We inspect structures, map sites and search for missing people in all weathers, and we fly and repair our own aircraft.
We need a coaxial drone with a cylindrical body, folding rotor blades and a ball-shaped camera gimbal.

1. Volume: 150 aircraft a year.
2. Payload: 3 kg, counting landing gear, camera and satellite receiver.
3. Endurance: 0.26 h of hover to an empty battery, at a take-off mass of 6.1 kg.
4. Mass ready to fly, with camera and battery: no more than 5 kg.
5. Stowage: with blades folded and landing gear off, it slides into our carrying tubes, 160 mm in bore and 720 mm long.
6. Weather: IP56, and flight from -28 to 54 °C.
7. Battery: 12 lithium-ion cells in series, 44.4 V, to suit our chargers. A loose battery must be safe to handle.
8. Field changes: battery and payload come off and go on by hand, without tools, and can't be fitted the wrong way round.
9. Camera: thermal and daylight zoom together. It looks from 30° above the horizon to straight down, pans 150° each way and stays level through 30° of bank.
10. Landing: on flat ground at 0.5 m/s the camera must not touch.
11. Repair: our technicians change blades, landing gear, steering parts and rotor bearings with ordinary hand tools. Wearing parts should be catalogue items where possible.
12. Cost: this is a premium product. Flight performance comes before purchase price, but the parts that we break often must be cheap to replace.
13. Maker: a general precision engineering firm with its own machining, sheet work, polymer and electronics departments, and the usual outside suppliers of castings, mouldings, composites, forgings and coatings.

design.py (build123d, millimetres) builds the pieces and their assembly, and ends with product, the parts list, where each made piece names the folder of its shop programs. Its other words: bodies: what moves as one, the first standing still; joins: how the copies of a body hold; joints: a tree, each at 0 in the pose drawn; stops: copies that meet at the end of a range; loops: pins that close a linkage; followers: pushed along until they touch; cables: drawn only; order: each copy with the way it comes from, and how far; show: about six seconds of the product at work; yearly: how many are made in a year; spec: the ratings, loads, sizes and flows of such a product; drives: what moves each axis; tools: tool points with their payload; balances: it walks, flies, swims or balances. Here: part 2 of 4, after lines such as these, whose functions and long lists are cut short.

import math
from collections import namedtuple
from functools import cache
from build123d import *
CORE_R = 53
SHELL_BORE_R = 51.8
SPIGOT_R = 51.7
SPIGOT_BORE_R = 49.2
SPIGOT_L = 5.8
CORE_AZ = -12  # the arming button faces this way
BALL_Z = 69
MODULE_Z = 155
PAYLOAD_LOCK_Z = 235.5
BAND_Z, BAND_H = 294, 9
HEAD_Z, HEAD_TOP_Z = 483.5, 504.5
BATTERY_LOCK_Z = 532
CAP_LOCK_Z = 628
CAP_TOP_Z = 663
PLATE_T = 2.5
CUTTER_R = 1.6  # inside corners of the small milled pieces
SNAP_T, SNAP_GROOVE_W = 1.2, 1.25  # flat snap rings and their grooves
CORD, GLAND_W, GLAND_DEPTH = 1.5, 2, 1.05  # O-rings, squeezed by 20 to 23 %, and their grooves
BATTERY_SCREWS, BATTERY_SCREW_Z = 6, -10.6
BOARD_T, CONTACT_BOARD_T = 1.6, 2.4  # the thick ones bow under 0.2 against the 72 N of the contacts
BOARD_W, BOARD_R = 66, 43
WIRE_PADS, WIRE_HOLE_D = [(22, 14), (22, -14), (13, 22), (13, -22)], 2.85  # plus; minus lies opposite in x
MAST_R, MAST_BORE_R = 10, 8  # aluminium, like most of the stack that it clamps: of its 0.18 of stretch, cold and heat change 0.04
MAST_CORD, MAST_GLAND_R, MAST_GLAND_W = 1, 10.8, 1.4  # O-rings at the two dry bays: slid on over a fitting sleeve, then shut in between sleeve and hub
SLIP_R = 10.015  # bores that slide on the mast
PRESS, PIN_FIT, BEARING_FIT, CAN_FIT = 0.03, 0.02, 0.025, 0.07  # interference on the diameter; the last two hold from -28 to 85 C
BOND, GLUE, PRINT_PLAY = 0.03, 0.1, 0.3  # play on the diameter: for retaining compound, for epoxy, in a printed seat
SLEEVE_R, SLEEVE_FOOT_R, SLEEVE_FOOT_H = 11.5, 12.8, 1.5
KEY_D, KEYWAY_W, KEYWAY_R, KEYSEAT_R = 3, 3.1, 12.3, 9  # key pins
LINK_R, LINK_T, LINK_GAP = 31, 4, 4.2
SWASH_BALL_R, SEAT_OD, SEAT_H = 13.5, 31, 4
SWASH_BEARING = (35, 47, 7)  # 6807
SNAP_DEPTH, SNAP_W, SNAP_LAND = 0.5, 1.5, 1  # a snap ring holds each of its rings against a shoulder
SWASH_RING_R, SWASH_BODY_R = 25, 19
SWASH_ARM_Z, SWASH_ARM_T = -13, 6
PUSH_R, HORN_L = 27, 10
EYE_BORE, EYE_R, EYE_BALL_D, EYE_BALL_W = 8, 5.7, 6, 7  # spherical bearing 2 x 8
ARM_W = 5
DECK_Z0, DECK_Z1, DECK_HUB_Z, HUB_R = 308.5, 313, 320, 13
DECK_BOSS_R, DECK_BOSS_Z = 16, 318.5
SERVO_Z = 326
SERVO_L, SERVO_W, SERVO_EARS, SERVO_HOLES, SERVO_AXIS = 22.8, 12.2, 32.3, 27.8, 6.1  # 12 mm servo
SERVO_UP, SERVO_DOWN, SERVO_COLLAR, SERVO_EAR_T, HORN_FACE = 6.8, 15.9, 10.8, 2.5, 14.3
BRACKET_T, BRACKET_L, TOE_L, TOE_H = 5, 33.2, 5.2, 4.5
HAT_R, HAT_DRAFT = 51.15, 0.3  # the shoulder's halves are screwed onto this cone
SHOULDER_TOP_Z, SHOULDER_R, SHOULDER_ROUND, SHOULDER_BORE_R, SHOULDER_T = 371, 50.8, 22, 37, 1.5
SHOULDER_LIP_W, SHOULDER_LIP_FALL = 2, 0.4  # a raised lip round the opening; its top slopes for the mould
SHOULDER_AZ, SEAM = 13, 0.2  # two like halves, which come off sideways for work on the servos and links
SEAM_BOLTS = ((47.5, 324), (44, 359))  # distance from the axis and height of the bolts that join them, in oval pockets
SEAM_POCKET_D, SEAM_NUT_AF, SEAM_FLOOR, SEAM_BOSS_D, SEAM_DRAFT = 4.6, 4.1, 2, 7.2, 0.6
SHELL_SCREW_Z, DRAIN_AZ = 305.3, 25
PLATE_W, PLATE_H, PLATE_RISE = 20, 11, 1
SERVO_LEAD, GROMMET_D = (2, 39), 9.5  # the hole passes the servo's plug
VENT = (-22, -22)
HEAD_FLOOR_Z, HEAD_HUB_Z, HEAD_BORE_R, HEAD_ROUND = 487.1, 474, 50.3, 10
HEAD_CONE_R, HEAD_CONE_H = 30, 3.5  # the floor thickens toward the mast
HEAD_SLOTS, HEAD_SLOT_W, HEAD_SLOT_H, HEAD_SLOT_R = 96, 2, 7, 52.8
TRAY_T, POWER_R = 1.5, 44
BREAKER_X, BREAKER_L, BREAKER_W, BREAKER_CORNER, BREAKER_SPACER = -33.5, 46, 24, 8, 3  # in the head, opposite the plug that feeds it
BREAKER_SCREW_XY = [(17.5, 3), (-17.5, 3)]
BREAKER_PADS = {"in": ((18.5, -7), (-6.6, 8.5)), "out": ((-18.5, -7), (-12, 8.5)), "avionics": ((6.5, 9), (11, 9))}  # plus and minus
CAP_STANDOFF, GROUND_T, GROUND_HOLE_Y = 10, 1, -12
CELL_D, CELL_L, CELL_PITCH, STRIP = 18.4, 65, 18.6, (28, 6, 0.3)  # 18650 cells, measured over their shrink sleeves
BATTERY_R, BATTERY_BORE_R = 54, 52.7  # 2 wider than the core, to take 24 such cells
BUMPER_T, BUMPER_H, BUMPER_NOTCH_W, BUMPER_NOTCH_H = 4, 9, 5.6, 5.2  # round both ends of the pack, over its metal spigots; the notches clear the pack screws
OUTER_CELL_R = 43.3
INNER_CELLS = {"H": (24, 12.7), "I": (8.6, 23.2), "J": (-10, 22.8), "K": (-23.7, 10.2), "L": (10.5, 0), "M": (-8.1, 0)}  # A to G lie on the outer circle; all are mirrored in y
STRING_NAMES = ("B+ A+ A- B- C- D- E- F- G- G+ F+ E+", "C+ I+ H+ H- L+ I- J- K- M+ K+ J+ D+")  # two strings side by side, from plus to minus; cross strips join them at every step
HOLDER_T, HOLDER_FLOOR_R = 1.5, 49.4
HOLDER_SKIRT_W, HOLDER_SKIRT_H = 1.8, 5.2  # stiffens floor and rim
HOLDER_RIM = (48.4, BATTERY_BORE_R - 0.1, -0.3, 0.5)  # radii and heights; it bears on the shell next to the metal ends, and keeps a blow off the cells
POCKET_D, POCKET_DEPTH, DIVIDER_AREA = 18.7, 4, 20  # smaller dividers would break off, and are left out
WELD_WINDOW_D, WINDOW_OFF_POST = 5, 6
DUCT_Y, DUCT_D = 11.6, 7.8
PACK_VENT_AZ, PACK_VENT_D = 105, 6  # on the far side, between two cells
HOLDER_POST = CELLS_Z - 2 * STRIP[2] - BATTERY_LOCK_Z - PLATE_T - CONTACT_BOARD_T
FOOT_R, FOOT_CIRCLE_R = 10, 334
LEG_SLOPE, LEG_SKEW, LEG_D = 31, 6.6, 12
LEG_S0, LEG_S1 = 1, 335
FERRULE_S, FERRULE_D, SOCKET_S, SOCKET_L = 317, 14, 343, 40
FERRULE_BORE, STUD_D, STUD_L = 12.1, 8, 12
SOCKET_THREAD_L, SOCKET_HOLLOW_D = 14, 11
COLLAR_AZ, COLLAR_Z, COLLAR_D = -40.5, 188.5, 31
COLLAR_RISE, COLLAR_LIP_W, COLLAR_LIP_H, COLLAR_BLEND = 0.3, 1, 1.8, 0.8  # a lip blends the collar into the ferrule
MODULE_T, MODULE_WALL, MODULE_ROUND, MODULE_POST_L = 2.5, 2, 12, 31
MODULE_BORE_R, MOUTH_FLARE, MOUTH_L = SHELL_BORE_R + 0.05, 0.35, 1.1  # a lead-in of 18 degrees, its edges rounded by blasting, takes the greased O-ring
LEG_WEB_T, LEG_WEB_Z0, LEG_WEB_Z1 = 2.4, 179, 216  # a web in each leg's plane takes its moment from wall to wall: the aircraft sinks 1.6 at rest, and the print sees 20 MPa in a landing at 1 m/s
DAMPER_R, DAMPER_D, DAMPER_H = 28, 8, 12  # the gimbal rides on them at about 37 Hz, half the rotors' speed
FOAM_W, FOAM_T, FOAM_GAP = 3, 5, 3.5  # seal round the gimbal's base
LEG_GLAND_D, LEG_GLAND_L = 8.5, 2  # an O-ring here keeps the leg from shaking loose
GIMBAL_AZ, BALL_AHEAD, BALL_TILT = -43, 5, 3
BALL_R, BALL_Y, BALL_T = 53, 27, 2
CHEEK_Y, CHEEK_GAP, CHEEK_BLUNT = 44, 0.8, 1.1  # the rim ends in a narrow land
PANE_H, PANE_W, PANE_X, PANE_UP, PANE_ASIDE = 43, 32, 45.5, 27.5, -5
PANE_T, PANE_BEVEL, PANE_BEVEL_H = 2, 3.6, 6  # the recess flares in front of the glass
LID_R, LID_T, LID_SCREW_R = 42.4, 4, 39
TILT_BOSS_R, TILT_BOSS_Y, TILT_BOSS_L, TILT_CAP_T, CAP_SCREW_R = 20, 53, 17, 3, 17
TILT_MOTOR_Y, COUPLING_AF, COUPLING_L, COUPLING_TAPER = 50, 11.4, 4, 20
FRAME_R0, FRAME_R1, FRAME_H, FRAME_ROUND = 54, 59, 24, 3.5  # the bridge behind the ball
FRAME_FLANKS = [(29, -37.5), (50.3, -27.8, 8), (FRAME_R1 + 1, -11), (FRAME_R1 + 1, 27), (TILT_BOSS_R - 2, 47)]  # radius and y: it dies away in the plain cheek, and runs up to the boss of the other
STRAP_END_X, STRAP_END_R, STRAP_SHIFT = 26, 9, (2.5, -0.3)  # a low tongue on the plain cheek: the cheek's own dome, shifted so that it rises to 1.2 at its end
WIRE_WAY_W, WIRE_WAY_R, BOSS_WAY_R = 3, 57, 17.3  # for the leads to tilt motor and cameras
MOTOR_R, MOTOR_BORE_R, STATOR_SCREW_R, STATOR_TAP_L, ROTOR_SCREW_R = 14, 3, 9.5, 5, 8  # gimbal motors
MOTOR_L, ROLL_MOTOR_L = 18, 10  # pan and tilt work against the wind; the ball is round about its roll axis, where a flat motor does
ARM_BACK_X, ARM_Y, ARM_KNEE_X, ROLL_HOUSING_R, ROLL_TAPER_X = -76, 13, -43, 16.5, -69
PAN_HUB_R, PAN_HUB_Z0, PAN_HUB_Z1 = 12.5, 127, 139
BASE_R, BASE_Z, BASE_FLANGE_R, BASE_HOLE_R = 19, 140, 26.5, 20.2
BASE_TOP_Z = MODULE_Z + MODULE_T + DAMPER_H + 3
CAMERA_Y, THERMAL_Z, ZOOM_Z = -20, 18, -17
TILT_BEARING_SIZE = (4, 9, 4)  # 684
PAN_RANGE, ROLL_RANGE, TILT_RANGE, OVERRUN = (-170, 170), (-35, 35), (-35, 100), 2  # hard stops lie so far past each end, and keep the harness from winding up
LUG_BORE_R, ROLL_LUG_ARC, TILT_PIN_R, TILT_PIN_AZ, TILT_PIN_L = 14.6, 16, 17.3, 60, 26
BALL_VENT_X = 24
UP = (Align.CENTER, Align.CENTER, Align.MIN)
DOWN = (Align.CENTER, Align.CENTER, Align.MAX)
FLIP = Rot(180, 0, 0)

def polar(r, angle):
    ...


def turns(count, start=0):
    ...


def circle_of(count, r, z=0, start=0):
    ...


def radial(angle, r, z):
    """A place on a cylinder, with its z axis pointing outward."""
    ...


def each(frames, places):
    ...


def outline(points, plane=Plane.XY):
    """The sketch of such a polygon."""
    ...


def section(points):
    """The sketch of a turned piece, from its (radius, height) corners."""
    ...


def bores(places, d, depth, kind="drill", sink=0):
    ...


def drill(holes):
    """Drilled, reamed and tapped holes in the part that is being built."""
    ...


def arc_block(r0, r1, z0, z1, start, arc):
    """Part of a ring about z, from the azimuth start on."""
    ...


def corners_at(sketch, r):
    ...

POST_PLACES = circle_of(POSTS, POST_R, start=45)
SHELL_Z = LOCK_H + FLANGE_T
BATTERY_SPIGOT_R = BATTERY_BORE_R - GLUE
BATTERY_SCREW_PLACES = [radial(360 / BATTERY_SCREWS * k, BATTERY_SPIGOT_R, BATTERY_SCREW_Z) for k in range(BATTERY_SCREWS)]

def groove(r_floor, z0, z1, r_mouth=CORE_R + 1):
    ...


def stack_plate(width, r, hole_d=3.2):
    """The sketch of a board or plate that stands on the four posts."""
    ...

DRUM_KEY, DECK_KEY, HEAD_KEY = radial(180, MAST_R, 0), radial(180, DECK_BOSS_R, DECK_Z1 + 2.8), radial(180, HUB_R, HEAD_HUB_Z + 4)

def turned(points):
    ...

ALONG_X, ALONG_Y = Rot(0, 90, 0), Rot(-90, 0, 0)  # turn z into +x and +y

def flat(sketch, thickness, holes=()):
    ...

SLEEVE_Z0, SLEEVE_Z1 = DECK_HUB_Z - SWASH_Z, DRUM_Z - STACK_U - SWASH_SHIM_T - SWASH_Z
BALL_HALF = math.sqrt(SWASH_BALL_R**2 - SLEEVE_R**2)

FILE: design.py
SWASH_SLEEVE_SECTION = [(SLIP_R, SLEEVE_Z0, -0.2), (SLEEVE_FOOT_R, SLEEVE_Z0), (SLEEVE_FOOT_R, SLEEVE_Z0 + SLEEVE_FOOT_H), (SLEEVE_R, SLEEVE_Z0 + SLEEVE_FOOT_H, 0.4),
                        (SLEEVE_R, -BALL_HALF), (SWASH_BALL_R**2 / SLEEVE_R, 0, SWASH_BALL_R), (SLEEVE_R, BALL_HALF), (SLEEVE_R, SLEEVE_Z1, -0.2), (SLIP_R, SLEEVE_Z1, -0.2)]
SEAT_BALL_R = SWASH_BALL_R + 0.03
SEAT_ARC = math.asin(SEAT_H / SEAT_BALL_R)
BALL_SEAT_SECTION = [(SEAT_BALL_R, 0), ((SEAT_OD - BOND) / 2, 0, -0.3), ((SEAT_OD - BOND) / 2, SEAT_H, -0.3), (SEAT_BALL_R * math.cos(SEAT_ARC), SEAT_H), (SEAT_BALL_R, SEAT_BALL_R * math.tan(SEAT_ARC / 2), SEAT_BALL_R)]


def make_swash_sleeve():
    return turned(SWASH_SLEEVE_SECTION)


def make_ball_seat():
    return turned(BALL_SEAT_SECTION)


SWASH_HALF = SWASH_BEARING[2] / 2
SNAP_Z = SWASH_HALF + SNAP_GROOVE_W
FIXED_RING_GROOVE = (SWASH_BEARING[0] / 2 - SNAP_DEPTH, SWASH_HALF, SNAP_Z)
TURNING_RING_GROOVE = (SWASH_BEARING[1] / 2 + SNAP_DEPTH, -SNAP_Z, -SWASH_HALF)
ARM_Z0, ARM_Z1 = SWASH_ARM_Z - SWASH_ARM_T / 2, SWASH_ARM_Z + SWASH_ARM_T / 2
ARM_REACH, FIXED_SEAT_R = 33, (SWASH_BEARING[0] - BOND) / 2
FIXED_RING_SECTION = [(SEAT_OD / 2, SNAP_Z + SNAP_LAND, -0.3), (SEAT_OD / 2, -SEAT_H), (14.5, -SEAT_H), (14.5, -SEAT_H - 1.5), (16.5, -SEAT_H - 1.5), (16.5, ARM_Z0), (ARM_REACH, ARM_Z0), (ARM_REACH, ARM_Z1),
                      (SWASH_BODY_R, ARM_Z1), (SWASH_BODY_R, -SWASH_HALF), (FIXED_SEAT_R, -SWASH_HALF), (FIXED_SEAT_R, SNAP_Z + SNAP_LAND, -0.4)]
STATIONS = [Rot(0, 0, 0), Rot(0, 0, 90)]  # each has a servo, a pushrod and an arm of the fixed ring
ARM_FACE = EYE_BALL_W / 2
FIXED_RING_HOLES = bores(each(STATIONS, [Pos(PUSH_R, ARM_FACE, SWASH_ARM_Z) * Rot(90, 0, 0)]), 2, ARM_W, "tap")


def arm(reach, y0, y1):
    return outline([(0, y0), (reach, y0, 1), (reach, y1, 1), (0, y1)])


@cache
def fixed_ring_plan():
    with BuildSketch() as plan:
        Circle(SWASH_BODY_R)
        with Locations(*STATIONS):
            add(arm(PUSH_R + 3, ARM_FACE, ARM_FACE + ARM_W))
        fillet([v for v in corners_at(plan, SWASH_BODY_R) if abs(v.Y) > 1], CUTTER_R)
    return plan.sketch


@cache
def make_swash_fixed_ring():
    with BuildPart() as ring:
        revolve(section(FIXED_RING_SECTION), Axis.Z)
        with BuildSketch(Plane.XY.offset(ARM_Z0)):
            Circle(ARM_REACH + 1)
            add(fixed_ring_plan(), mode=Mode.SUBTRACT)
        extrude(amount=SWASH_ARM_T, mode=Mode.SUBTRACT)
        revolve(groove(*FIXED_RING_GROOVE), Axis.Z, mode=Mode.SUBTRACT)
        drill(FIXED_RING_HOLES)
    return ring.part


TURNING_REACH, TURNING_LIP_R = 37, 22.3
TURNING_SEAT_R = (SWASH_BEARING[1] + BOND) / 2
TURNING_RING_SECTION = [(TURNING_SEAT_R, -SNAP_Z - SNAP_LAND, -0.3), (TURNING_REACH, -SNAP_Z - SNAP_LAND), (TURNING_REACH, SWASH_HALF + 1), (TURNING_LIP_R, SWASH_HALF + 1),
                        (TURNING_LIP_R, SWASH_HALF), (TURNING_SEAT_R, SWASH_HALF)]
LINK_SIDES = turns(2, 90)
TURNING_RING_HOLES = bores(each(LINK_SIDES, [Pos(LINK_R, ARM_FACE, 0) * Rot(90, 0, 0)]), 2, ARM_W, "tap")


@cache
def turning_ring_plan():
    with BuildSketch() as plan:
        Circle(SWASH_RING_R)
        with Locations(*LINK_SIDES):
            add(arm(LINK_R + 3, ARM_FACE, ARM_FACE + ARM_W))
        fillet([v for v in corners_at(plan, SWASH_RING_R) if abs(v.Y) > 1], CUTTER_R)
    return plan.sketch


@cache
def make_swash_turning_ring():
    with BuildPart() as ring:
        revolve(section(TURNING_RING_SECTION), Axis.Z)
        revolve(groove(*TURNING_RING_GROOVE, TURNING_LIP_R), Axis.Z, mode=Mode.SUBTRACT)
        extrude(turning_ring_plan(), 2 * SWASH_HALF, both=True, mode=Mode.INTERSECT)
        drill(TURNING_RING_HOLES)
    return ring.part


SERVO_MID = SERVO_AXIS - SERVO_L / 2
SERVO_EAR_X = [SERVO_MID + side * SERVO_HOLES / 2 for side in (-1, 1)]
SERVO_AT = Location(Plane((PUSH_R - HORN_L, ARM_FACE + HORN_FACE, SERVO_Z), x_dir=(-1, 0, 0), z_dir=(0, -1, 0)))
BRACKET_AT = SERVO_AT * Pos(0, 0, -BRACKET_T)
BRACKET_FOOT = SERVO_Z - DECK_Z1
BRACKET_TOES = [Pos(SERVO_MID + side * (BRACKET_L + TOE_L) / 2, BRACKET_FOOT - TOE_H, BRACKET_T / 2) * Rot(90, 0, 0) for side in (-1, 1)]
BRACKET_HOLES = bores([Pos(x, 0, BRACKET_T) for x in SERVO_EAR_X], 2, BRACKET_T, "tap") + bores(BRACKET_TOES, 2.7, TOE_H)


def bracket_plan():
    end, toe_y = BRACKET_L / 2, BRACKET_FOOT - TOE_H
    half = [(end, -9.5, 3), (end, toe_y, 0.3), (end + TOE_L, toe_y, 0.3), (end + TOE_L, BRACKET_FOOT, 0.3)]
    with BuildSketch() as plan:
        add(outline([(SERVO_MID + side * x, y, r) for side in (1, -1) for x, y, r in half[::side]]))
        with Locations((SERVO_MID, 0)):
            RectangleRounded(SERVO_L + 0.5, SERVO_W + 0.5, 0.5, mode=Mode.SUBTRACT)
    return plan.sketch


@cache
def make_servo_bracket():
    return flat(bracket_plan(), BRACKET_T, BRACKET_HOLES)


BAND_TOP_Z, PLATE_Z = BAND_Z + BAND_H, BAND_Z + BAND_H / 2
BULKHEAD_SECTION = [(SLIP_R, DECK_Z0, -0.3), (47.8, DECK_Z0, 0.3), (47.8, BAND_TOP_Z - 1), (SPIGOT_BORE_R, BAND_TOP_Z - 1, 0.5), (SPIGOT_BORE_R, BAND_Z - SPIGOT_L), (SPIGOT_R, BAND_Z - SPIGOT_L, -0.5),
                    (SPIGOT_R, BAND_Z), (CORE_R, BAND_Z), (CORE_R, BAND_TOP_Z), (HAT_R + HAT_DRAFT, BAND_TOP_Z), (HAT_R, DECK_Z1, -0.5), (DECK_BOSS_R, DECK_Z1, 0.8), (DECK_BOSS_R, DECK_BOSS_Z),
                    (HUB_R, DECK_HUB_Z), (MAST_GLAND_R, DECK_HUB_Z, -0.3), (MAST_GLAND_R, DECK_HUB_Z - MAST_GLAND_W), (SLIP_R, DECK_HUB_Z - MAST_GLAND_W)]
BAND_RELIEF = (CORE_R - 1.7, BAND_Z + 1.2, BAND_TOP_Z - 1.4)  # a groove inside the band lightens it
BULKHEAD_GLAND = (SPIGOT_R - GLAND_DEPTH, BAND_Z - 2 - GLAND_W, BAND_Z - 2)
DECK_T = DECK_Z1 - DECK_Z0
SHELL_SCREW_PLACES = [radial(SHOULDER_AZ + 45 + 90 * k, CORE_R, SHELL_SCREW_Z) for k in range(4)]
BRACKET_SCREWS = each(each(STATIONS, [BRACKET_AT]), BRACKET_TOES)
GROMMETS = each(STATIONS, [Pos(*SERVO_LEAD, DECK_Z1)])
BULKHEAD_HOLES = (bores(each([Pos(0, 0, DECK_Z1)], POST_PLACES), 3, DECK_T, "tap") + bores([p * Pos(0, 0, -TOE_H) for p in BRACKET_SCREWS], 2.5, DECK_T, "tap")
                  + bores(GROMMETS, GROMMET_D, DECK_T) + bores([Pos(*VENT, DECK_Z1)], 5, DECK_T, "tap")
                  + bores(SHELL_SCREW_PLACES, 2.5, 5.4, "tap") + bores([radial(0, CORE_R, PLATE_Z)], 5.1, 4.1) + bores([radial(a, CORE_R, PLATE_Z) for a in (90, 180, 270)], 3.1, 4.1)
                  + bores([DECK_KEY], KEY_D - PIN_FIT, DECK_BOSS_R - MAST_R + 0.5, "ream"))


@cache
def make_bulkhead():
    """Its rim is the band round the lower body."""
    with BuildPart() as bulkhead:
        revolve(section(BULKHEAD_SECTION), Axis.Z)
        revolve(groove(*BULKHEAD_GLAND), Axis.Z, mode=Mode.SUBTRACT)
        revolve(groove(*BAND_RELIEF, SPIGOT_BORE_R - 1), Axis.Z, mode=Mode.SUBTRACT)
        drill(BULKHEAD_HOLES)
    return bulkhead.part


HEAD_T = HEAD_FLOOR_Z - HEAD_Z
HEAD_SECTION = [(SLIP_R, HEAD_HUB_Z + MAST_GLAND_W), (MAST_GLAND_R, HEAD_HUB_Z + MAST_GLAND_W), (MAST_GLAND_R, HEAD_HUB_Z, -0.3), (HUB_R, HEAD_HUB_Z, -0.3),
                (HUB_R, HEAD_Z - HEAD_CONE_H, 0.6), (HEAD_CONE_R, HEAD_Z), (CORE_R, HEAD_Z, HEAD_ROUND),
                (CORE_R, HEAD_TOP_Z), (HEAD_BORE_R, HEAD_TOP_Z, -0.4), (HEAD_BORE_R, HEAD_FLOOR_Z, HEAD_ROUND - HEAD_T), (SLIP_R, HEAD_FLOOR_Z, -0.3)]
HEAD_SCREWS = [Pos(0, 0, HEAD_Z) * p * FLIP for p in POST_PLACES]
BREAKER_FLOOR = Pos(BREAKER_X, 0, HEAD_FLOOR_Z) * Rot(0, 0, 90)
BREAKER_FEET = [BREAKER_FLOOR * Pos(x, y) for x, y in BREAKER_SCREW_XY]
HEAD_HOLES = bores(HEAD_SCREWS, 3.4, HEAD_T, sink=6.8) + bores([HEAD_KEY], KEY_D - PIN_FIT, 3.5, "ream") + bores(BREAKER_FEET, 2.5, HEAD_T, "tap")


@cache
def make_head_plate():
    """Floor of the upper housing; its slotted rim cools the motor controllers."""
    with BuildPart() as head:
        revolve(section(HEAD_SECTION), Axis.Z)
        with BuildSketch(Plane.XY.offset(HEAD_TOP_Z)):
            with PolarLocations(HEAD_SLOT_R, HEAD_SLOTS):
                Circle(HEAD_SLOT_W / 2)
        extrude(amount=-HEAD_SLOT_H, mode=Mode.SUBTRACT)
        drill(HEAD_HOLES)
    return head.part


UPPER_SHELL_L = BATTERY_LOCK_Z - SHELL_Z - HEAD_TOP_Z
UPPER_SHELL_SECTION = [(47.5, -SPIGOT_L), (HEAD_BORE_R - 0.1, -SPIGOT_L, -0.5), (HEAD_BORE_R - 0.1, 0), (CORE_R, 0), (CORE_R, UPPER_SHELL_L), (SHELL_BORE_R, UPPER_SHELL_L, -0.4), (SHELL_BORE_R, 2, 0.5), (47.5, 2)]
UPPER_SHELL_GLAND = (HEAD_BORE_R - 0.1 - GLAND_DEPTH, -2 - GLAND_W, -2)
AVIONICS_SHELL_L = BAND_Z - PAYLOAD_LOCK_Z - SHELL_Z
BATTERY_SHELL_L = CAP_LOCK_Z - BATTERY_LOCK_Z - 2 * SHELL_Z
BATTERY_SHELL_HOLES = bores([Pos(0, 0, BATTERY_SHELL_L + SHELL_Z) * p * Pos(0, 0, BATTERY_R - BATTERY_SPIGOT_R) for p in BATTERY_SCREW_PLACES], 2.7, 1.6)
BATTERY_SHELL_HOLES += bores([radial(PACK_VENT_AZ, BATTERY_R, BATTERY_SHELL_L / 2)], PACK_VENT_D, 1.6)
AVIONICS_SHELL_SECTION = [(SHELL_BORE_R, 0, -0.4), (CORE_R, 0), (CORE_R, AVIONICS_SHELL_L), (SHELL_BORE_R, AVIONICS_SHELL_L, -0.4)]
BATTERY_SHELL_SECTION = [(SHELL_BORE_R, 0, -0.4), (BATTERY_R, 0), (BATTERY_R, BATTERY_SHELL_L), (BATTERY_BORE_R, BATTERY_SHELL_L, -0.4), (BATTERY_BORE_R, SPIGOT_L), (SHELL_BORE_R, SPIGOT_L - 1)]


@cache
def make_upper_shell():
    with BuildPart() as shell:
        revolve(section(UPPER_SHELL_SECTION), Axis.Z)
        revolve(groove(*UPPER_SHELL_GLAND), Axis.Z, mode=Mode.SUBTRACT)
    return shell.part


def make_avionics_shell():
    return turned(AVIONICS_SHELL_SECTION)


def make_battery_shell():
    with BuildPart() as shell:
        revolve(section(BATTERY_SHELL_SECTION), Axis.Z)
        drill(BATTERY_SHELL_HOLES)
    return shell.part


@cache
def make_pack_bumper():
    """Its notches open toward the end of the pack."""
    bore_r, r = BATTERY_R + 0.02, BATTERY_R + BUMPER_T
    with BuildPart() as bumper:
        revolve(section([(bore_r, 0), (r, 0, 1.5), (r, BUMPER_H, 1.5), (bore_r, BUMPER_H)]), Axis.Z)
        with Locations(*circle_of(BATTERY_SCREWS, BATTERY_R, BUMPER_H)):
            Box(3 * BUMPER_T, BUMPER_NOTCH_W, 2 * BUMPER_NOTCH_H, mode=Mode.SUBTRACT)
    return bumper.part


SHOULDER_H = SHOULDER_TOP_Z - BAND_TOP_Z
SHOULDER_HOLES = (bores([Pos(0, 0, -BAND_TOP_Z) * Rot(0, 0, -SHOULDER_AZ) * p for p in SHELL_SCREW_PLACES[:2]], 2.7, 2)
                  + bores([radial(DRAIN_AZ, CORE_R, DECK_Z1 + 2 - BAND_TOP_Z)], 4, 2.3))  # screws and drain
SEAM_HEADS, SEAM_NUTS = ([Pos(side * x, SEAM_FLOOR, z - BAND_TOP_Z) * ALONG_Y for x, z in SEAM_BOLTS] for side in (1, -1))
SHOULDER_HOLES += bores([p * Pos(0, 0, -SEAM_FLOOR) * FLIP for p in SEAM_HEADS + SEAM_NUTS], 2.4, SEAM_FLOOR)
RIM_DRAFT = 0.08


def shoulder_solid(wall=0):
    """All that lies inside the shoulder's outer or inner skin."""
    top, rim = SHOULDER_H - wall, [] if wall else [(CORE_R, RIM_DRAFT)]
    lip_r, lip_z = SHOULDER_BORE_R + SHOULDER_LIP_W, top - SHOULDER_LIP_FALL
    with BuildPart() as solid:
        revolve(section([(0, 0), (CORE_R - SHOULDER_T, 0), *rim, (SHOULDER_R - wall, top, SHOULDER_ROUND - wall), (0, top)]), Axis.Z)
        if not wall:
            revolve(section([(0, top / 2), (lip_r, top / 2), (lip_r, lip_z - SHOULDER_LIP_FALL, 0.8), (SHOULDER_BORE_R, lip_z), (0, lip_z)]), Axis.Z)
    return solid.part


@cache
def seam_pockets():
    """Round ones for the heads at one end of a half, hexagonal ones for the nuts at the other; all run out through the side."""
    with BuildPart() as pockets:
        with BuildSketch(*SEAM_HEADS):
            SlotCenterPoint((SEAM_BOSS_D, 0), (0, 0), SEAM_POCKET_D)
        with BuildSketch(*SEAM_NUTS):
            RegularPolygon(SEAM_NUT_AF / 2, 6, major_radius=False)
            Rectangle(2 * SEAM_BOSS_D, SEAM_NUT_AF, align=(Align.MAX, Align.CENTER))
        extrude(amount=CORE_R, taper=-SEAM_DRAFT)
    return pockets.part


@cache
def shoulder_moulding():
    with BuildPart() as bosses:
        for side, places in ((1, SEAM_HEADS), (-1, SEAM_NUTS)):
            with BuildSketch(*[p * Pos(0, 0, -SEAM_FLOOR) for p in places]):
                SlotCenterPoint((side * SEAM_BOSS_D, 0), (0, 0), SEAM_BOSS_D)
        extrude(amount=CORE_R, taper=-SEAM_DRAFT)
        add(shoulder_solid(SHOULDER_T / 2), mode=Mode.INTERSECT)
    with BuildPart() as shell:
        add(shoulder_solid())
        add(shoulder_solid(SHOULDER_T), mode=Mode.SUBTRACT)
        Cylinder(SHOULDER_BORE_R, SHOULDER_H + 2, align=UP, mode=Mode.SUBTRACT)
        split(bisect_by=Plane.ZX.offset(SEAM / 2))
        add(bosses.part)
        add(seam_pockets(), mode=Mode.SUBTRACT)
    return shell.part


def make_shoulder_shell():
    with BuildPart() as shell:
        add(shoulder_moulding())
        drill(SHOULDER_HOLES)
    return shell.part


def band_plate(hole_d):
    with BuildPart() as plate:
        with BuildSketch(Plane.YZ):
            RectangleRounded(PLATE_W, PLATE_H, 0.6)
            if hole_d:
                Circle(hole_d / 2, mode=Mode.SUBTRACT)
        extrude(amount=CORE_R + 2)
        revolve(groove(CORE_R + 0.02, -PLATE_H, PLATE_H, CORE_R + PLATE_RISE), Axis.Z, mode=Mode.INTERSECT)
    return plate.part


def make_light_plate():
    return band_plate(0)


def make_switch_plate():
    return band_plate(7.4)


CAP_Z = CAP_LOCK_Z + SHELL_Z + GLUE
CAP_H, CROWN_R = CAP_TOP_Z - CAP_Z, 3


def cap_solid(r, height, draft):
    """A skirt that leans in by draft, under an elliptical dome."""
    with BuildPart() as solid:
        with BuildSketch(Plane.XZ):
            with BuildLine():
                Polyline((CROWN_R, height), (0, height), (0, 0), (r, 0), (r - draft, SPIGOT_L))
                EllipticalCenterArc((CROWN_R, SPIGOT_L), r - draft - CROWN_R, height - SPIGOT_L, start_angle=0, arc_size=90)
            make_face()
        revolve(axis=Axis.Z)
    return solid.part


CAP_OUTSIDE, CAP_INSIDE = (CORE_R, CAP_H, 0.12), (SHELL_BORE_R + 0.05, CAP_H - 1.2, 0.12)


def make_receiver_cap():
    with BuildPart() as cap:
        add(cap_solid(*CAP_OUTSIDE))
        add(cap_solid(*CAP_INSIDE), mode=Mode.SUBTRACT)
    return cap.part


# ================================================================ inside the housings
def ground_plane_plan():
    with BuildSketch() as plan:
        add(stack_plate(2 * BOARD_R + 4, BOARD_R + 1, 3.4))
        with Locations((0, GROUND_HOLE_Y)):
            Circle(4, mode=Mode.SUBTRACT)
    return plan.sketch


def tray_plan():
    with BuildSketch() as plan:
        add(stack_plate(BOARD_W, BOARD_R + 1, 3.4))
        with PolarLocations(BOARD_W / 2, 4):
            RectangleRounded(26, 42, 6, mode=Mode.SUBTRACT)
    return plan.sketch


def make_ground_plane():
    return flat(ground_plane_plan(), GROUND_T)


def make_autopilot_tray():
    return flat(tray_plan(), TRAY_T)

@cache
def make_power_board():
    with BuildPart() as board:
        extrude(stack_plate(2 * POWER_R + 2, POWER_R), BOARD_T)
    return board.part


@cache
def make_breaker_board():
    x, y = BREAKER_L / 2, BREAKER_W / 2
    with BuildPart() as board:
        extrude(outline([(-x, -y), (x, -y), (x, y, -BREAKER_CORNER), (-x, y, -BREAKER_CORNER)]), BOARD_T, dir=(0, 0, 1))
        for d, places in ((2.7, BREAKER_SCREW_XY), (WIRE_HOLE_D, BREAKER_PADS["in"] + BREAKER_PADS["out"])):
            with Locations(*places):
                Hole(d / 2)
    return board.part


CELL_STEP = 2 * math.degrees(math.asin(CELL_PITCH / 2 / OUTER_CELL_R))
HALF_PACK = {"A": polar(OUTER_CELL_R, CELL_STEP / 2), **{name: polar(OUTER_CELL_R, 180 - (k + 0.5) * CELL_STEP) for k, name in enumerate("GFEDCB")}, **INNER_CELLS}
STRINGS = [[(HALF_PACK[name][0], HALF_PACK[name][1] * (1 if side == "+" else -1)) for name, side in string.split()] for string in STRING_NAMES]
CELL_XY = STRINGS[0] + STRINGS[1]
BOTTOM_LINKS = [(k, k + 1) for first in (0, 12) for k in range(first + 1, first + 11, 2)] + [(0, 12), (11, 23)]
TOP_LINKS = [(k, k + 1) for k in range(0, 24, 2)]
# each cross strip lies on two strips of the same voltage, between their nearest cells
BOTTOM_CROSS, TOP_CROSS = ([min(((a, b + 12) for a in (k, k + 1) for b in (k, k + 1)), key=lambda pair: math.dist(CELL_XY[pair[0]], CELL_XY[pair[1]])) for k in range(first, 11, 2)] for first in (1, 0))


def between(a, b):
    """The place midway between two cells, with x from one to the other."""
    return Pos((a[0] + b[0]) / 2, (a[1] + b[1]) / 2) * Rot(0, 0, math.degrees(math.atan2(b[1] - a[1], b[0] - a[0])))


def weld_window(cell):
    """Under the middle of its cell, unless a post is in the way."""
    post = min((p.position for p in POST_PLACES), key=lambda spot: (Vector(cell) - spot).length)
    away = Vector(cell) - post
    return post + away.normalized() * max(away.length, WINDOW_OFF_POST)


@cache
def make_cell_holder():
    """A pocket for each cell, channels that locate the strips of either end, a window for the welding electrodes under each cell, and four posts."""
    rim_r0, rim_r1, rim_z0, rim_z1 = HOLDER_RIM
    with BuildSketch() as channels:
        with Locations(*[between(*[(CELL_XY[k][0], side * CELL_XY[k][1]) for k in pair]) for side, pairs in ((1, BOTTOM_LINKS + BOTTOM_CROSS), (-1, TOP_LINKS + TOP_CROSS)) for pair in pairs]):
            Rectangle(STRIP[0] + 0.4, STRIP[1] + 0.4)
    with BuildSketch() as dividers:
        Circle(rim_r1)
        with Locations(*CELL_XY):
            Circle(POCKET_D / 2, mode=Mode.SUBTRACT)
        with Locations(*[between(a, (1.4 * a[0], 1.4 * a[1])) for a in CELL_XY if math.hypot(*a) + POCKET_D / 2 > rim_r1]):
            Rectangle(CELL_D, 9.5, mode=Mode.SUBTRACT)  # the pockets at the rim are open
        with Locations(*[between(a, b) for a in CELL_XY for b in CELL_XY if a < b and math.dist(a, b) < POCKET_D + 0.8]):
            Rectangle(CELL_D, STRIP[1], mode=Mode.SUBTRACT)  # no wall is thinner than 0.8
        add(channels.sketch, mode=Mode.SUBTRACT)
    with BuildPart() as holder:
        Cylinder(HOLDER_FLOOR_R, HOLDER_T, align=DOWN)
        revolve(groove(rim_r0, rim_z0, rim_z1, rim_r1), Axis.Z)
        revolve(groove(HOLDER_FLOOR_R - HOLDER_SKIRT_W, -HOLDER_SKIRT_H, 0, HOLDER_FLOOR_R), Axis.Z)
        extrude(channels.sketch, POCKET_DEPTH, mode=Mode.SUBTRACT)
        with Locations(*POST_PLACES):
            Cylinder(4, HOLDER_POST, align=DOWN)
        extrude([face for face in dividers.faces() if face.area > DIVIDER_AREA], POCKET_DEPTH, dir=(0, 0, 1))
        add(arc_block(rim_r1 - 0.4, BATTERY_R, -HOLDER_T, POCKET_DEPTH, PACK_VENT_AZ - 7, 14), mode=Mode.SUBTRACT)  # the vent passes here as the shell goes on
        with Locations(*[weld_window(cell) for cell in CELL_XY]):
            Hole(WELD_WINDOW_D / 2)
        with GridLocations(0, 2 * DUCT_Y, 1, 2):
            Hole(DUCT_D / 2)
        drill(bores([Pos(0, 0, -HOLDER_POST) * p * FLIP for p in POST_PLACES], 4, 5.7))
    return holder.part


# ================================================================ leg module
LEGS = [turn * Pos(FOOT_CIRCLE_R, 0, FOOT_R) * Rot(0, 0, LEG_SKEW) * Rot(0, LEG_SLOPE - 90, 0) for turn in turns(4)]
MODULE_TOP_Z = PAYLOAD_LOCK_Z - SHELL_Z
MODULE_POSTS = each([Rot(0, 0, CORE_AZ) * Pos(0, 0, PAYLOAD_LOCK_Z - PLATE_T - CONTACT_BOARD_T)], POST_PLACES)
FOAM_Z = MODULE_Z + MODULE_T + DAMPER_H - FOAM_GAP
DAMPERS = circle_of(4, DAMPER_R, MODULE_Z + MODULE_T, GIMBAL_AZ)
FERRULE_SECTION = [(FERRULE_BORE / 2, FERRULE_S), (FERRULE_D / 2, FERRULE_S), (FERRULE_D / 2, SOCKET_S, -0.3), (STUD_D / 2, SOCKET_S), (STUD_D / 2, SOCKET_S + STUD_L, -0.8),
                   (0, SOCKET_S + STUD_L), (0, LEG_S1), (FERRULE_BORE / 2, LEG_S1)]
FERRULE_RELIEF = (3.1, SOCKET_S, SOCKET_S + LEG_GLAND_L)
LEG_SOCKET_SECTION = [(STUD_D / 2, SOCKET_S + LEG_GLAND_L), (LEG_GLAND_D / 2, SOCKET_S + LEG_GLAND_L), (LEG_GLAND_D / 2, SOCKET_S, -0.3), (FERRULE_D / 2, SOCKET_S, -0.4), (FERRULE_D / 2, SOCKET_S + SOCKET_L, -0.4),
                      (SOCKET_HOLLOW_D / 2, SOCKET_S + SOCKET_L), (SOCKET_HOLLOW_D / 2, SOCKET_S + SOCKET_THREAD_L), (STUD_D / 2, SOCKET_S + SOCKET_THREAD_L)]
LEG_WEBS = each(turns(4, LEG_SKEW), [Pos(0, -FOOT_CIRCLE_R * math.sin(math.radians(LEG_SKEW)), LEG_WEB_Z0)])


def collar_disc(grow):
    with BuildPart() as disc:
        with Locations(radial(COLLAR_AZ, CORE_R, COLLAR_Z)):
            Cylinder(COLLAR_D / 2 + grow, 20)
        revolve(groove(CORE_R - 1, COLLAR_Z - 20, COLLAR_Z + 20, CORE_R + COLLAR_RISE), Axis.Z, mode=Mode.INTERSECT)
    return disc.part


@cache
def make_leg_collar():
    with BuildPart() as lip:
        with Locations(LEGS[0] * Pos(0, 0, FERRULE_S)):
            Cylinder(FERRULE_D / 2 + 0.2 + COLLAR_LIP_W, 50, align=UP)
        revolve(groove(CORE_R + COLLAR_RISE / 2, COLLAR_Z - 20, COLLAR_Z + 20, CORE_R + COLLAR_LIP_H), Axis.Z, mode=Mode.INTERSECT)
    with BuildPart() as collar:
        add([collar_disc(0), lip.part])
        fillet(collar.edges(Select.NEW), COLLAR_BLEND)
        drill(bores([LEGS[0] * Pos(0, 0, FERRULE_S) * FLIP], FERRULE_D + 0.4, 50))
    return collar.part


@cache
def make_leg_module():
    spigot_z = MODULE_TOP_Z - SPIGOT_L - 0.5
    with BuildPart() as inside:
        with Locations(*[leg * Pos(0, 0, SOCKET_S - 20) for leg in LEGS]):
            Cylinder(FERRULE_D / 2 + LEG_WEB_T, SOCKET_L + 22, align=UP)
            Box(LEG_WEB_T, 20, SOCKET_L + 22, align=(Align.CENTER, Align.MAX, Align.MIN))  # shelves out to the wall hold sockets and webs sideways
        with Locations(*LEG_WEBS):
            Box(2 * CORE_R, LEG_WEB_T, LEG_WEB_Z1 - LEG_WEB_Z0, align=UP)
            with Locations((0, 0, LEG_WEB_Z1 - LEG_WEB_Z0)):
                Box(2 * CORE_R, 20, MODULE_WALL, align=(Align.CENTER, Align.MAX, Align.MAX))
        with Locations(*MODULE_POSTS):
            Cylinder(4, MODULE_POST_L, align=DOWN)
        Cylinder(CORE_R - 1.5, 2 * PAYLOAD_LOCK_Z, mode=Mode.INTERSECT)
    with BuildPart() as module:
        revolve(section([(BASE_HOLE_R, MODULE_Z), (CORE_R, MODULE_Z, MODULE_ROUND), (CORE_R, MODULE_TOP_Z), (MODULE_BORE_R + MOUTH_FLARE, MODULE_TOP_Z), (MODULE_BORE_R, MODULE_TOP_Z - MOUTH_L), (MODULE_BORE_R, spigot_z),
                         (CORE_R - MODULE_WALL, spigot_z - 1), (CORE_R - MODULE_WALL, MODULE_Z + MODULE_T, MODULE_ROUND - MODULE_WALL),
                         (BASE_HOLE_R + FOAM_W, MODULE_Z + MODULE_T), (BASE_HOLE_R + FOAM_W, FOAM_Z), (BASE_HOLE_R, FOAM_Z)]), Axis.Z)
        add(inside.part)
        with PolarLocations(0, 4):
            add(collar_disc(0.15), mode=Mode.SUBTRACT)
        drill(bores([leg * Pos(0, 0, SOCKET_S + SOCKET_L) for leg in LEGS], FERRULE_D + PRINT_PLAY, 50) + bores(MODULE_POSTS, 4, 5.7) + bores(DAMPERS, 3.4, MODULE_T))
    return module.part


@cache
def make_leg_socket():
    return turned(LEG_SOCKET_SECTION)


@cache
def make_leg_ferrule():
    with BuildPart() as ferrule:
        revolve(section(FERRULE_SECTION), Axis.Z)
        revolve(groove(*FERRULE_RELIEF, 5), Axis.Z, mode=Mode.SUBTRACT)
    return ferrule.part


CUFF_R, CUFF_S, CUFF_BEADS, FOOT_BORE = 7.6, 19, (12.5, 17), LEG_D - 0.3


def foot_solid():
    with BuildPart() as foot:
        Sphere(FOOT_R)
        Cylinder(CUFF_R, CUFF_S, align=UP)
        with Locations(*[(0, 0, s) for s in CUFF_BEADS]):
            Torus(CUFF_R - 0.2, 1.1)
    return foot.part


@cache
def make_foot():
    with BuildPart() as foot:
        add(foot_solid())
        drill(bores([Pos(0, 0, CUFF_S)], FOOT_BORE, CUFF_S - LEG_S0))
    return foot.part


# ================================================================ gimbal
STATOR_SCREW_PLACES = circle_of(3, STATOR_SCREW_R)
PAN_MOTOR = Pos(-BALL_AHEAD, 0, PAN_HUB_Z1 + MOTOR_L - BALL_Z) * FLIP  # each motor's z runs from its back to its rotor
ROLL_MOTOR = Pos(-FRAME_R1 - ROLL_MOTOR_L, 0, 0) * ALONG_X
ROLL_ROTOR = ROLL_MOTOR * Rot(0, 0, -90)  # the leads pass between two of its screws
TILT_MOTOR = Pos(0, TILT_MOTOR_Y, 0) * Rot(90, 0, 0)
BEHIND = {"pan": 3, "roll": 3, "tilt": TILT_BOSS_Y - TILT_MOTOR_Y + 1}  # from each motor's back to the heads of its screws
TILT_CAP_SCREWS = [TILT_MOTOR * Pos(0, 0, -BEHIND["tilt"]) * p * FLIP for p in circle_of(3, CAP_SCREW_R)]
LID_SCREWS = [Pos(0, 2 - BALL_Y, 0) * Rot(90, 0, 0) * p for p in circle_of(4, LID_SCREW_R)]
CAMERA_SCREWS = [Pos(x, 2 - BALL_Y, z) * Rot(90, 0, 0) for z in (THERMAL_Z, ZOOM_Z) for x in (-14, 2)]
PANES = [Rot(0, 0, PANE_ASIDE) * Rot(0, -up, 0) * Pos(PANE_X, 0, 0) * ALONG_X for up in (PANE_UP, -PANE_UP)]


PAN_LUG_ARC = 180 - PAN_RANGE[1] - OVERRUN  # one lug on the base and one on the arm
ROLL_NOTCH_ARC = ROLL_RANGE[1] - ROLL_RANGE[0] + 2 * OVERRUN + ROLL_LUG_ARC
TILT_PIN = TILT_MOTOR * Pos(*polar(TILT_PIN_R, TILT_PIN_AZ), TILT_MOTOR_Y - TILT_BOSS_Y)
TILT_SLOT_END = OVERRUN + math.degrees(math.asin(1.5 / TILT_PIN_R))


def stator_screws(motor, behind):
    return [motor * Pos(0, 0, -behind) * p * FLIP for p in STATOR_SCREW_PLACES]


def rotor_screws(motor, length=MOTOR_L):
    return each([motor], circle_of(3, ROTOR_SCREW_R, length + 3))


def screw_holes(seats, through, above):
    """Clearance holes for M2 screws, counterbored for their heads."""
    return bores(seats, 2.4, through) + bores([seat * Pos(0, 0, above) for seat in seats], 4.6, above)


@cache
def make_gimbal_base():
    plate_z = PAN_HUB_Z1 + MOTOR_L
    motor = Pos(0, 0, plate_z) * FLIP
    with BuildPart() as base:
        revolve(section([(MOTOR_R + 2.5, BASE_Z), (BASE_R, BASE_Z, 0.8), (BASE_R, BASE_TOP_Z - 3, 1), (BASE_FLANGE_R, BASE_TOP_Z - 3), (BASE_FLANGE_R, BASE_TOP_Z), (BASE_R - 2, BASE_TOP_Z),
                         (BASE_R - 2, plate_z + 3), (MOTOR_BORE_R, plate_z + 3), (MOTOR_BORE_R, plate_z), (MOTOR_R + 2.5, plate_z)]), Axis.Z)
        with Locations(*circle_of(4, DAMPER_R, BASE_TOP_Z)):
            Cylinder(DAMPER_D / 2 + 0.5, 3, align=DOWN)  # four ears, so that the flange goes in between the legs' sockets
        add(arc_block(LUG_BORE_R, BASE_R - 0.8, PAN_HUB_Z1 - 1, BASE_Z + 5, -PAN_LUG_ARC / 2, PAN_LUG_ARC))  # pan stop
        drill(bores(stator_screws(motor, 3), 2.4, 3) + bores(circle_of(4, DAMPER_R, BASE_TOP_Z), 3.4, 3))
    return base.part


@cache
def make_pan_arm():
    top, low, front = PAN_HUB_Z1 - BALL_Z, PAN_HUB_Z0 - BALL_Z, -FRAME_R1 - 1
    with BuildPart() as pan_arm:
        extrude(outline([(-BALL_AHEAD, top - 1.5), (ARM_KNEE_X, top - 1.5, 4), (ARM_BACK_X, 22, 12), (ARM_BACK_X, 0), (front - 1, 0), (front - 1, 20, 8), (ARM_KNEE_X + 6, low + 1, 4), (-BALL_AHEAD, low + 1)], Plane.XZ), ARM_Y, both=True)
        fillet([e for e in pan_arm.edges() if abs(abs(e.center().Y) - ARM_Y) < 1e-6 and e.center().Z > 1 and e.center().X < -BALL_AHEAD - 1], 2.5)
        with Locations((-BALL_AHEAD, 0, low)):
            Cylinder(PAN_HUB_R, top - low, align=UP)
        revolve(outline([(ARM_BACK_X - 0.2, 0), (ARM_BACK_X - 0.2, ARM_Y + 0.3, 0.6), (ROLL_TAPER_X, ROLL_HOUSING_R, 4), (front, ROLL_HOUSING_R), (front, 0)]), Axis.X)
        add(Pos(-BALL_AHEAD, 0, 0) * arc_block(LUG_BORE_R, BASE_R + 1, top - 2, BASE_Z - BALL_Z - 0.5, 180 - PAN_LUG_ARC / 2, PAN_LUG_ARC))  # pan stop
        add(ROLL_MOTOR * arc_block(MOTOR_R, ROLL_HOUSING_R + 1, ROLL_MOTOR_L - 4.5, ROLL_MOTOR_L, -ROLL_NOTCH_ARC / 2, ROLL_NOTCH_ARC), mode=Mode.SUBTRACT)  # roll stops
        # the cable's way from the pan motor to the back of the roll motor
        extrude(outline([(-BALL_AHEAD + 3, top - 3.5), (ARM_KNEE_X + 1, top - 3.5, 3), (ARM_BACK_X + 1.5, 21, 10), (ARM_BACK_X + 1.5, -2), (-FRAME_R1 - ROLL_MOTOR_L + 1, -2), (-FRAME_R1 - ROLL_MOTOR_L + 1, 17), (front - 3.5, 17),
                         (front - 3.5, 21), (ARM_KNEE_X + 5, low + 3, 4), (-BALL_AHEAD + 3, low + 3)], Plane.XZ), 3.5, both=True, mode=Mode.SUBTRACT)
        drill(bores([Pos(-BALL_AHEAD, 0, top)], 2 * MOTOR_BORE_R - 0.4, 5) + bores([ROLL_MOTOR * Pos(0, 0, ROLL_MOTOR_L)], 2 * MOTOR_R + 1.2, ROLL_MOTOR_L)
              + screw_holes(rotor_screws(PAN_MOTOR), 3, 10) + screw_holes(stator_screws(ROLL_MOTOR, BEHIND["roll"]), 3, 6))
    return pan_arm.part


def cheek_solid(side, wall=0):
    """The low dome beside the ball, or the room in it."""
    y0 = BALL_Y + CHEEK_GAP
    rim, rise = math.sqrt(BALL_R**2 - y0**2), CHEEK_Y - y0
    r = (rim**2 + rise**2) / (2 * rise) - wall
    edge, top, base = rim - max(CHEEK_BLUNT, 2.5 * wall), CHEEK_Y - wall, y0 - 0.1 * wall
    arc = math.asin(edge / r)
    return Rot(-side * 90, 0, 0) * Rot(0, 0, 90) * turned([(0, base), (edge, base), (edge, top - r * (1 - math.cos(arc))), (r * math.tan(arc / 2), top, r), (0, top)])


TILT_INSERT = Pos(0, -BALL_Y - CHEEK_GAP, 0) * ALONG_Y
BOSS_WAY = Pos(-BOSS_WAY_R, TILT_BOSS_Y, 0) * ALONG_Y
WIRE_WAY = [(-FRAME_R0 + 2, 0), (-WIRE_WAY_R, 0), (*polar(WIRE_WAY_R + 1, 165), 50), (*polar(WIRE_WAY_R, 149), 5), (-38, 32.5), (-32, 32.5), (-32, 24)]  # a groove inside the bridge, into the hollow of the cheek


@cache
def make_gimbal_yoke():
    y0 = BALL_Y + CHEEK_GAP
    with BuildPart() as bridge:
        revolve(section([(1, -FRAME_H / 2), (FRAME_R1, -FRAME_H / 2, FRAME_ROUND), (FRAME_R1, FRAME_H / 2, FRAME_ROUND), (1, FRAME_H / 2)]).rotate(Axis.Z, 95), Axis.Z, 170)
        revolve(outline([(0, FRAME_FLANKS[0][1]), *FRAME_FLANKS, (0, FRAME_FLANKS[-1][1])]), Axis.Y, mode=Mode.INTERSECT)
    with BuildPart() as strap:
        with BuildSketch(Plane.XZ.offset(y0 + 1)):
            RectangleRounded(2 * STRAP_END_X, FRAME_H - 2, STRAP_END_R)
        extrude(amount=CHEEK_Y)
        add(Pos(*STRAP_SHIFT) * cheek_solid(-1), mode=Mode.INTERSECT)
    with BuildPart() as room:
        with Locations(ALONG_Y * Rot(0, 0, 45)):
            Sphere(FRAME_R0)
        Box(200, 2 * y0, 200, mode=Mode.INTERSECT)
    with BuildPart() as yoke:
        add([cheek_solid(1), cheek_solid(-1), bridge.part, strap.part])
        with Locations(Pos(-FRAME_R1, 0, 0) * ALONG_X):
            Cylinder(MOTOR_R, 8, align=UP)
        for r, z0, z1 in ((MOTOR_R + 0.3, -4, 0), (MOTOR_R - 2, 0, 4)):
            add(Pos(-FRAME_R1, 0, 0) * ALONG_X * arc_block(r, ROLL_HOUSING_R, z0, z1, -ROLL_LUG_ARC / 2, ROLL_LUG_ARC))  # runs in the notch of the pan arm
        add([room.part, cheek_solid(1, 2), cheek_solid(-1, 2)], mode=Mode.SUBTRACT)
        with Locations(Pos(0, TILT_BOSS_Y, 0) * ALONG_Y):
            Cylinder(TILT_BOSS_R, TILT_BOSS_L, align=DOWN)
        with Locations(Pos(0, -y0, 0) * Rot(90, 0, 0)):
            Cylinder(6.5, CHEEK_Y - y0 - 1, align=UP)
        extrude(outline(WIRE_WAY), WIRE_WAY_W / 2, both=True, mode=Mode.SUBTRACT)
        with Locations(BOSS_WAY):
            Box(6, WIRE_WAY_W, 5, align=(Align.MIN, Align.CENTER, Align.MAX), mode=Mode.SUBTRACT)  # the leads turn in behind the motor
        drill(bores([BOSS_WAY], WIRE_WAY_W, TILT_BOSS_L) + bores([Pos(0, TILT_BOSS_Y, 0) * ALONG_Y], 2 * MOTOR_R + 1.2, TILT_BOSS_L)
              + bores([Pos(-FRAME_R1, 0, 0) * Rot(0, -90, 0)], 7.5, 7) + bores([TILT_INSERT], 7, 8) + bores([TILT_INSERT], 6.4, 20)
              + screw_holes(rotor_screws(ROLL_ROTOR, ROLL_MOTOR_L), 3, 4) + bores([p * Pos(0, 0, -1) for p in TILT_CAP_SCREWS], 1.7, 7) + bores([TILT_PIN * FLIP], 3 + GLUE, TILT_BOSS_L))
    return yoke.part


@cache
def make_tilt_motor_cap():
    with BuildPart() as cap:
        revolve(section([(0, -TILT_CAP_T), (TILT_BOSS_R, -TILT_CAP_T, 0.6), (TILT_BOSS_R, 0), (MOTOR_R + 0.4, 0), (MOTOR_R + 0.4, 2, -0.4), (MOTOR_R - 1, 2), (MOTOR_R - 1, 0), (0, 0)]), Axis.Z)
        with Locations((-MOTOR_R, 0, 0)):
            Box(4, 2 * WIRE_WAY_W, 2, align=UP, mode=Mode.SUBTRACT)  # the leads pass its spigot here
        with Locations(*STATOR_SCREW_PLACES):
            Cylinder(3.4, TILT_BOSS_Y - TILT_MOTOR_Y, align=UP)
        drill(screw_holes([Pos(0, 0, -1) * p * FLIP for p in STATOR_SCREW_PLACES + circle_of(3, CAP_SCREW_R)], 12, 2))
    return cap.part


COUPLING_T = TILT_MOTOR_Y - MOTOR_L - BALL_Y


def tapered_hexagon():
    with BuildPart() as hexagon_plug:
        with BuildSketch():
            RegularPolygon(COUPLING_AF / 2, 6, major_radius=False, rotation=30)
        extrude(amount=COUPLING_L, taper=COUPLING_TAPER)
    return hexagon_plug.part


@cache
def make_tilt_coupling():
    """The pivot screw presses the ball onto its tapered hexagon, which so drives without backlash"""
    with BuildPart() as coupling:
        Cylinder(MOTOR_R - 2, COUPLING_T, align=UP)
        with Locations((0, 0, COUPLING_T)):
            add(tapered_hexagon())
        Hole(MOTOR_BORE_R)
        drill(screw_holes(circle_of(3, ROTOR_SCREW_R, 3), 3, 2))
    return coupling.part


def pane_oval(grow):
    return Face(Wire([Edge.make_ellipse(PANE_H / 2 + grow, PANE_W / 2 + grow)]))


@cache
def make_camera_ball():
    with BuildPart() as room:
        with Locations(ALONG_Y):
            Sphere(BALL_R - BALL_T)
        with Locations((0, (LID_T - BALL_T) / 2, 0)):
            Box(200, 2 * BALL_Y - LID_T - BALL_T, 200, mode=Mode.INTERSECT)
        for pane in PANES:
            extrude(pane * Pos(0, 0, -1.8) * pane_oval(1.5), 10, mode=Mode.SUBTRACT)  # window seats
        with Locations(*[p * Pos(6, 0, 2 - LID_T) for p in LID_SCREWS]):
            Box(18, 6, 8, align=DOWN, mode=Mode.SUBTRACT)  # bosses for the lid's screws
        with Locations(Pos(0, BALL_Y, 0) * ALONG_Y):
            Cylinder(TILT_PIN_R + 3.5, COUPLING_L, align=DOWN, mode=Mode.SUBTRACT)
    with BuildPart() as ball:
        with Locations(ALONG_Y):
            Sphere(BALL_R)
        Box(200, 2 * BALL_Y, 200, mode=Mode.INTERSECT)
        add(room.part, mode=Mode.SUBTRACT)
        with Locations(Pos(0, BALL_Y, 0) * Rot(90, 0, 0)):
            add(tapered_hexagon(), mode=Mode.SUBTRACT)
            Cylinder(MOTOR_R - 1.5, 0.5, align=UP, mode=Mode.SUBTRACT)
            add(arc_block(TILT_PIN_R - 1.9, TILT_PIN_R + 1.9, -1, 2.2, TILT_PIN_AZ - BALL_TILT + TILT_RANGE[0] - TILT_SLOT_END, TILT_RANGE[1] - TILT_RANGE[0] + 2 * TILT_SLOT_END),
                mode=Mode.SUBTRACT)  # the tilt stop pin runs here
        for pane in PANES:
            extrude(pane * pane_oval(0), PANE_T, mode=Mode.SUBTRACT)
            loft([pane * Pos(0, 0, PANE_T + k * PANE_BEVEL_H) * pane_oval(k * PANE_BEVEL) for k in (0, 1)], ruled=True, mode=Mode.SUBTRACT)
            extrude(pane * pane_oval(-1.5), -3, mode=Mode.SUBTRACT)
        drill(bores([Pos(0, -BALL_Y, 0) * Rot(90, 0, 0)], 2 * LID_R + 0.4, LID_T) + bores([p * Pos(0, 0, 2 - LID_T) for p in LID_SCREWS], 1.7, 6.5))
    return ball.part


@cache
def make_ball_lid():
    """Carries both cameras and the bearing opposite the tilt motor"""
    with BuildPart() as lid:
        with Locations(Pos(0, -BALL_Y, 0) * ALONG_Y):
            Cylinder(LID_R, LID_T, align=UP)
        with Locations((-6, -BALL_Y, 0)):
            Box(28, BALL_Y + CAMERA_Y, 50, align=(Align.CENTER, Align.MIN, Align.CENTER))
        _, outside, width = TILT_BEARING_SIZE
        seat = Pos(0, -BALL_Y, 0) * Rot(90, 0, 0)
        drill(screw_holes(LID_SCREWS + CAMERA_SCREWS, 6, 2) + bores([seat], outside + PRINT_PLAY, width) + bores([seat], 7.5, width + 1) + bores([Pos(BALL_VENT_X, 0, 0) * seat], 3, LID_T))
    return lid.part


# ================================================================ bought parts
CAP_HEADS = {2: (3.8, 1.5), 2.5: (4.5, 2), 3: (5.5, 2.5), 4: (7, 3)}  # ISO 4762: head, key
BUTTON_HEADS = {2.5: (4.7, 1.4, 1.5), 3: (5.7, 1.65, 2)}  # ISO 7380: head, height, key


def keyed(points, key, top, depth):
    """A turned screw with a hexagon socket."""
    with BuildPart() as screw:
        revolve(section(points), Axis.Z)
        with BuildSketch(Plane.XY.offset(top)):
            RegularPolygon(key / 2, 6, major_radius=False)
        extrude(amount=-depth, mode=Mode.SUBTRACT)
    return screw.part


def shank(d, length):
    return [(0, -length), (d / 2, -length, -0.12 * d)]


@cache
def make_cap_screw(d, length):
    head, key = CAP_HEADS[d]
    return keyed(shank(d, length) + [(d / 2, 0), (head / 2, 0), (head / 2, d, -0.08 * d), (0, d)], key, d, 0.55 * d)


@cache
def make_button_screw(d, length):
    head, height, key = BUTTON_HEADS[d]
    return keyed(shank(d, length) + [(d / 2, 0), (head / 2, 0), (head / 2, 0.4 * height), (0.6 * key + 0.2, height), (0, height)], key, height, 0.7 * height)


@cache
def make_countersunk_screw(length):
    return keyed(shank(3, length) + [(1.5, -1.86), (3.36, 0), (0, 0)], 2, 0, 1.3)


def make_dog_point_screw():
    """ISO 4028 M6 x 16; z = 0 is the shoulder behind its point."""
    return keyed([(0, -3), (1.99, -3, -0.2), (1.99, 0), (3, 0, -0.5), (3, 13, -0.5), (0, 13)], 3, 13, 3.5)


@cache
def make_tapping_screw(length):
    with BuildPart() as screw:
        revolve(section([(0, -length), (0.2, -length), (1.1, 1.76 - length), (1.1, 0), (2.1, 0), (2.1, 1.8, 0.8), (0, 1.8)]), Axis.Z)
        with Locations((0, 0, 1.8)):
            for size in ((2.2, 0.5), (0.5, 2.2)):
                Box(*size, 1, align=DOWN, mode=Mode.SUBTRACT)
    return screw.part


@cache
def make_shoulder_screw(d, length, end_l):
    """Its thread is one size under its shoulder."""
    r, head_r, head_h = d / 2 - 0.01, d - 0.5, d - 1
    return keyed(shank(d - 1, length + end_l) + [((d - 1) / 2, -length), (r, -length), (r, 0), (head_r, 0), (head_r, head_h, -0.3), (0, head_h)], 2, head_h, head_h / 2)


def hexagon(flats, height, bore):
    with BuildPart() as nut:
        with BuildSketch():
            RegularPolygon(flats / 2, 6, major_radius=False)
            Circle(bore / 2, mode=Mode.SUBTRACT)
        extrude(amount=height)
    return nut.part


LOCK_NUTS = {2: (4, 1.6, 2.2), 3: (5.5, 2.4, 4)}  # ISO 10511: across flats, hexagon, height


@cache
def make_lock_nut(d):
    flats, body, height = LOCK_NUTS[d]
    with BuildPart() as nut:
        add(hexagon(flats, body, d))
        revolve(section([(d / 2, body), (flats / 2 - 0.15, body), (flats / 2 - 0.15, height, 0.15 * height), (d / 2, height)]), Axis.Z)
    return nut.part


@cache
def make_thin_nut():
    """ISO 4035 M3"""
    return hexagon(5.5, 1.5, 3)


def make_mast_nut():
    return hexagon(24, 4, 2 * MAST_R)


STANDOFF_STUD = 5


@cache
def make_standoff(length, male=False):
    with BuildPart() as standoff:
        add(hexagon(5.5, length, 3))
        if male:
            with Locations((0, 0, 6.5)):
                Cylinder(1.5, length - 6.5 + STANDOFF_STUD, align=UP)
    return standoff.part


@cache
def make_dowel(d, length):
    return turned([(0, 0), (d / 2, 0, -0.1 * d), (d / 2, length, -0.1 * d), (0, length)])


@cache
def make_ring(d0, d1, length):
    """A washer, an insert, a tube or one ring of a bearing."""
    return turned([(d0 / 2, 0), (d1 / 2, 0), (d1 / 2, length), (d0 / 2, length)])


@cache
def make_insert(d=3, length=4):
    return turned([(d / 2, -length), (d / 2 + 0.5, -length), (d / 2 + 0.5, 0), (d / 2, 0)])


def make_antenna():
    with BuildPart() as antenna:
        revolve(groove(SHELL_BORE_R - 0.5, 0, 34, SHELL_BORE_R - 0.02), Axis.Z, 10)
    return antenna.part


@cache
def make_flanged_ring(d0, d1, length, flange_d, flange_t):
    return turned([(d0 / 2, 0), (flange_d / 2, 0), (flange_d / 2, flange_t), (d1 / 2, flange_t), (d1 / 2, length, -0.2), (d0 / 2, length)])
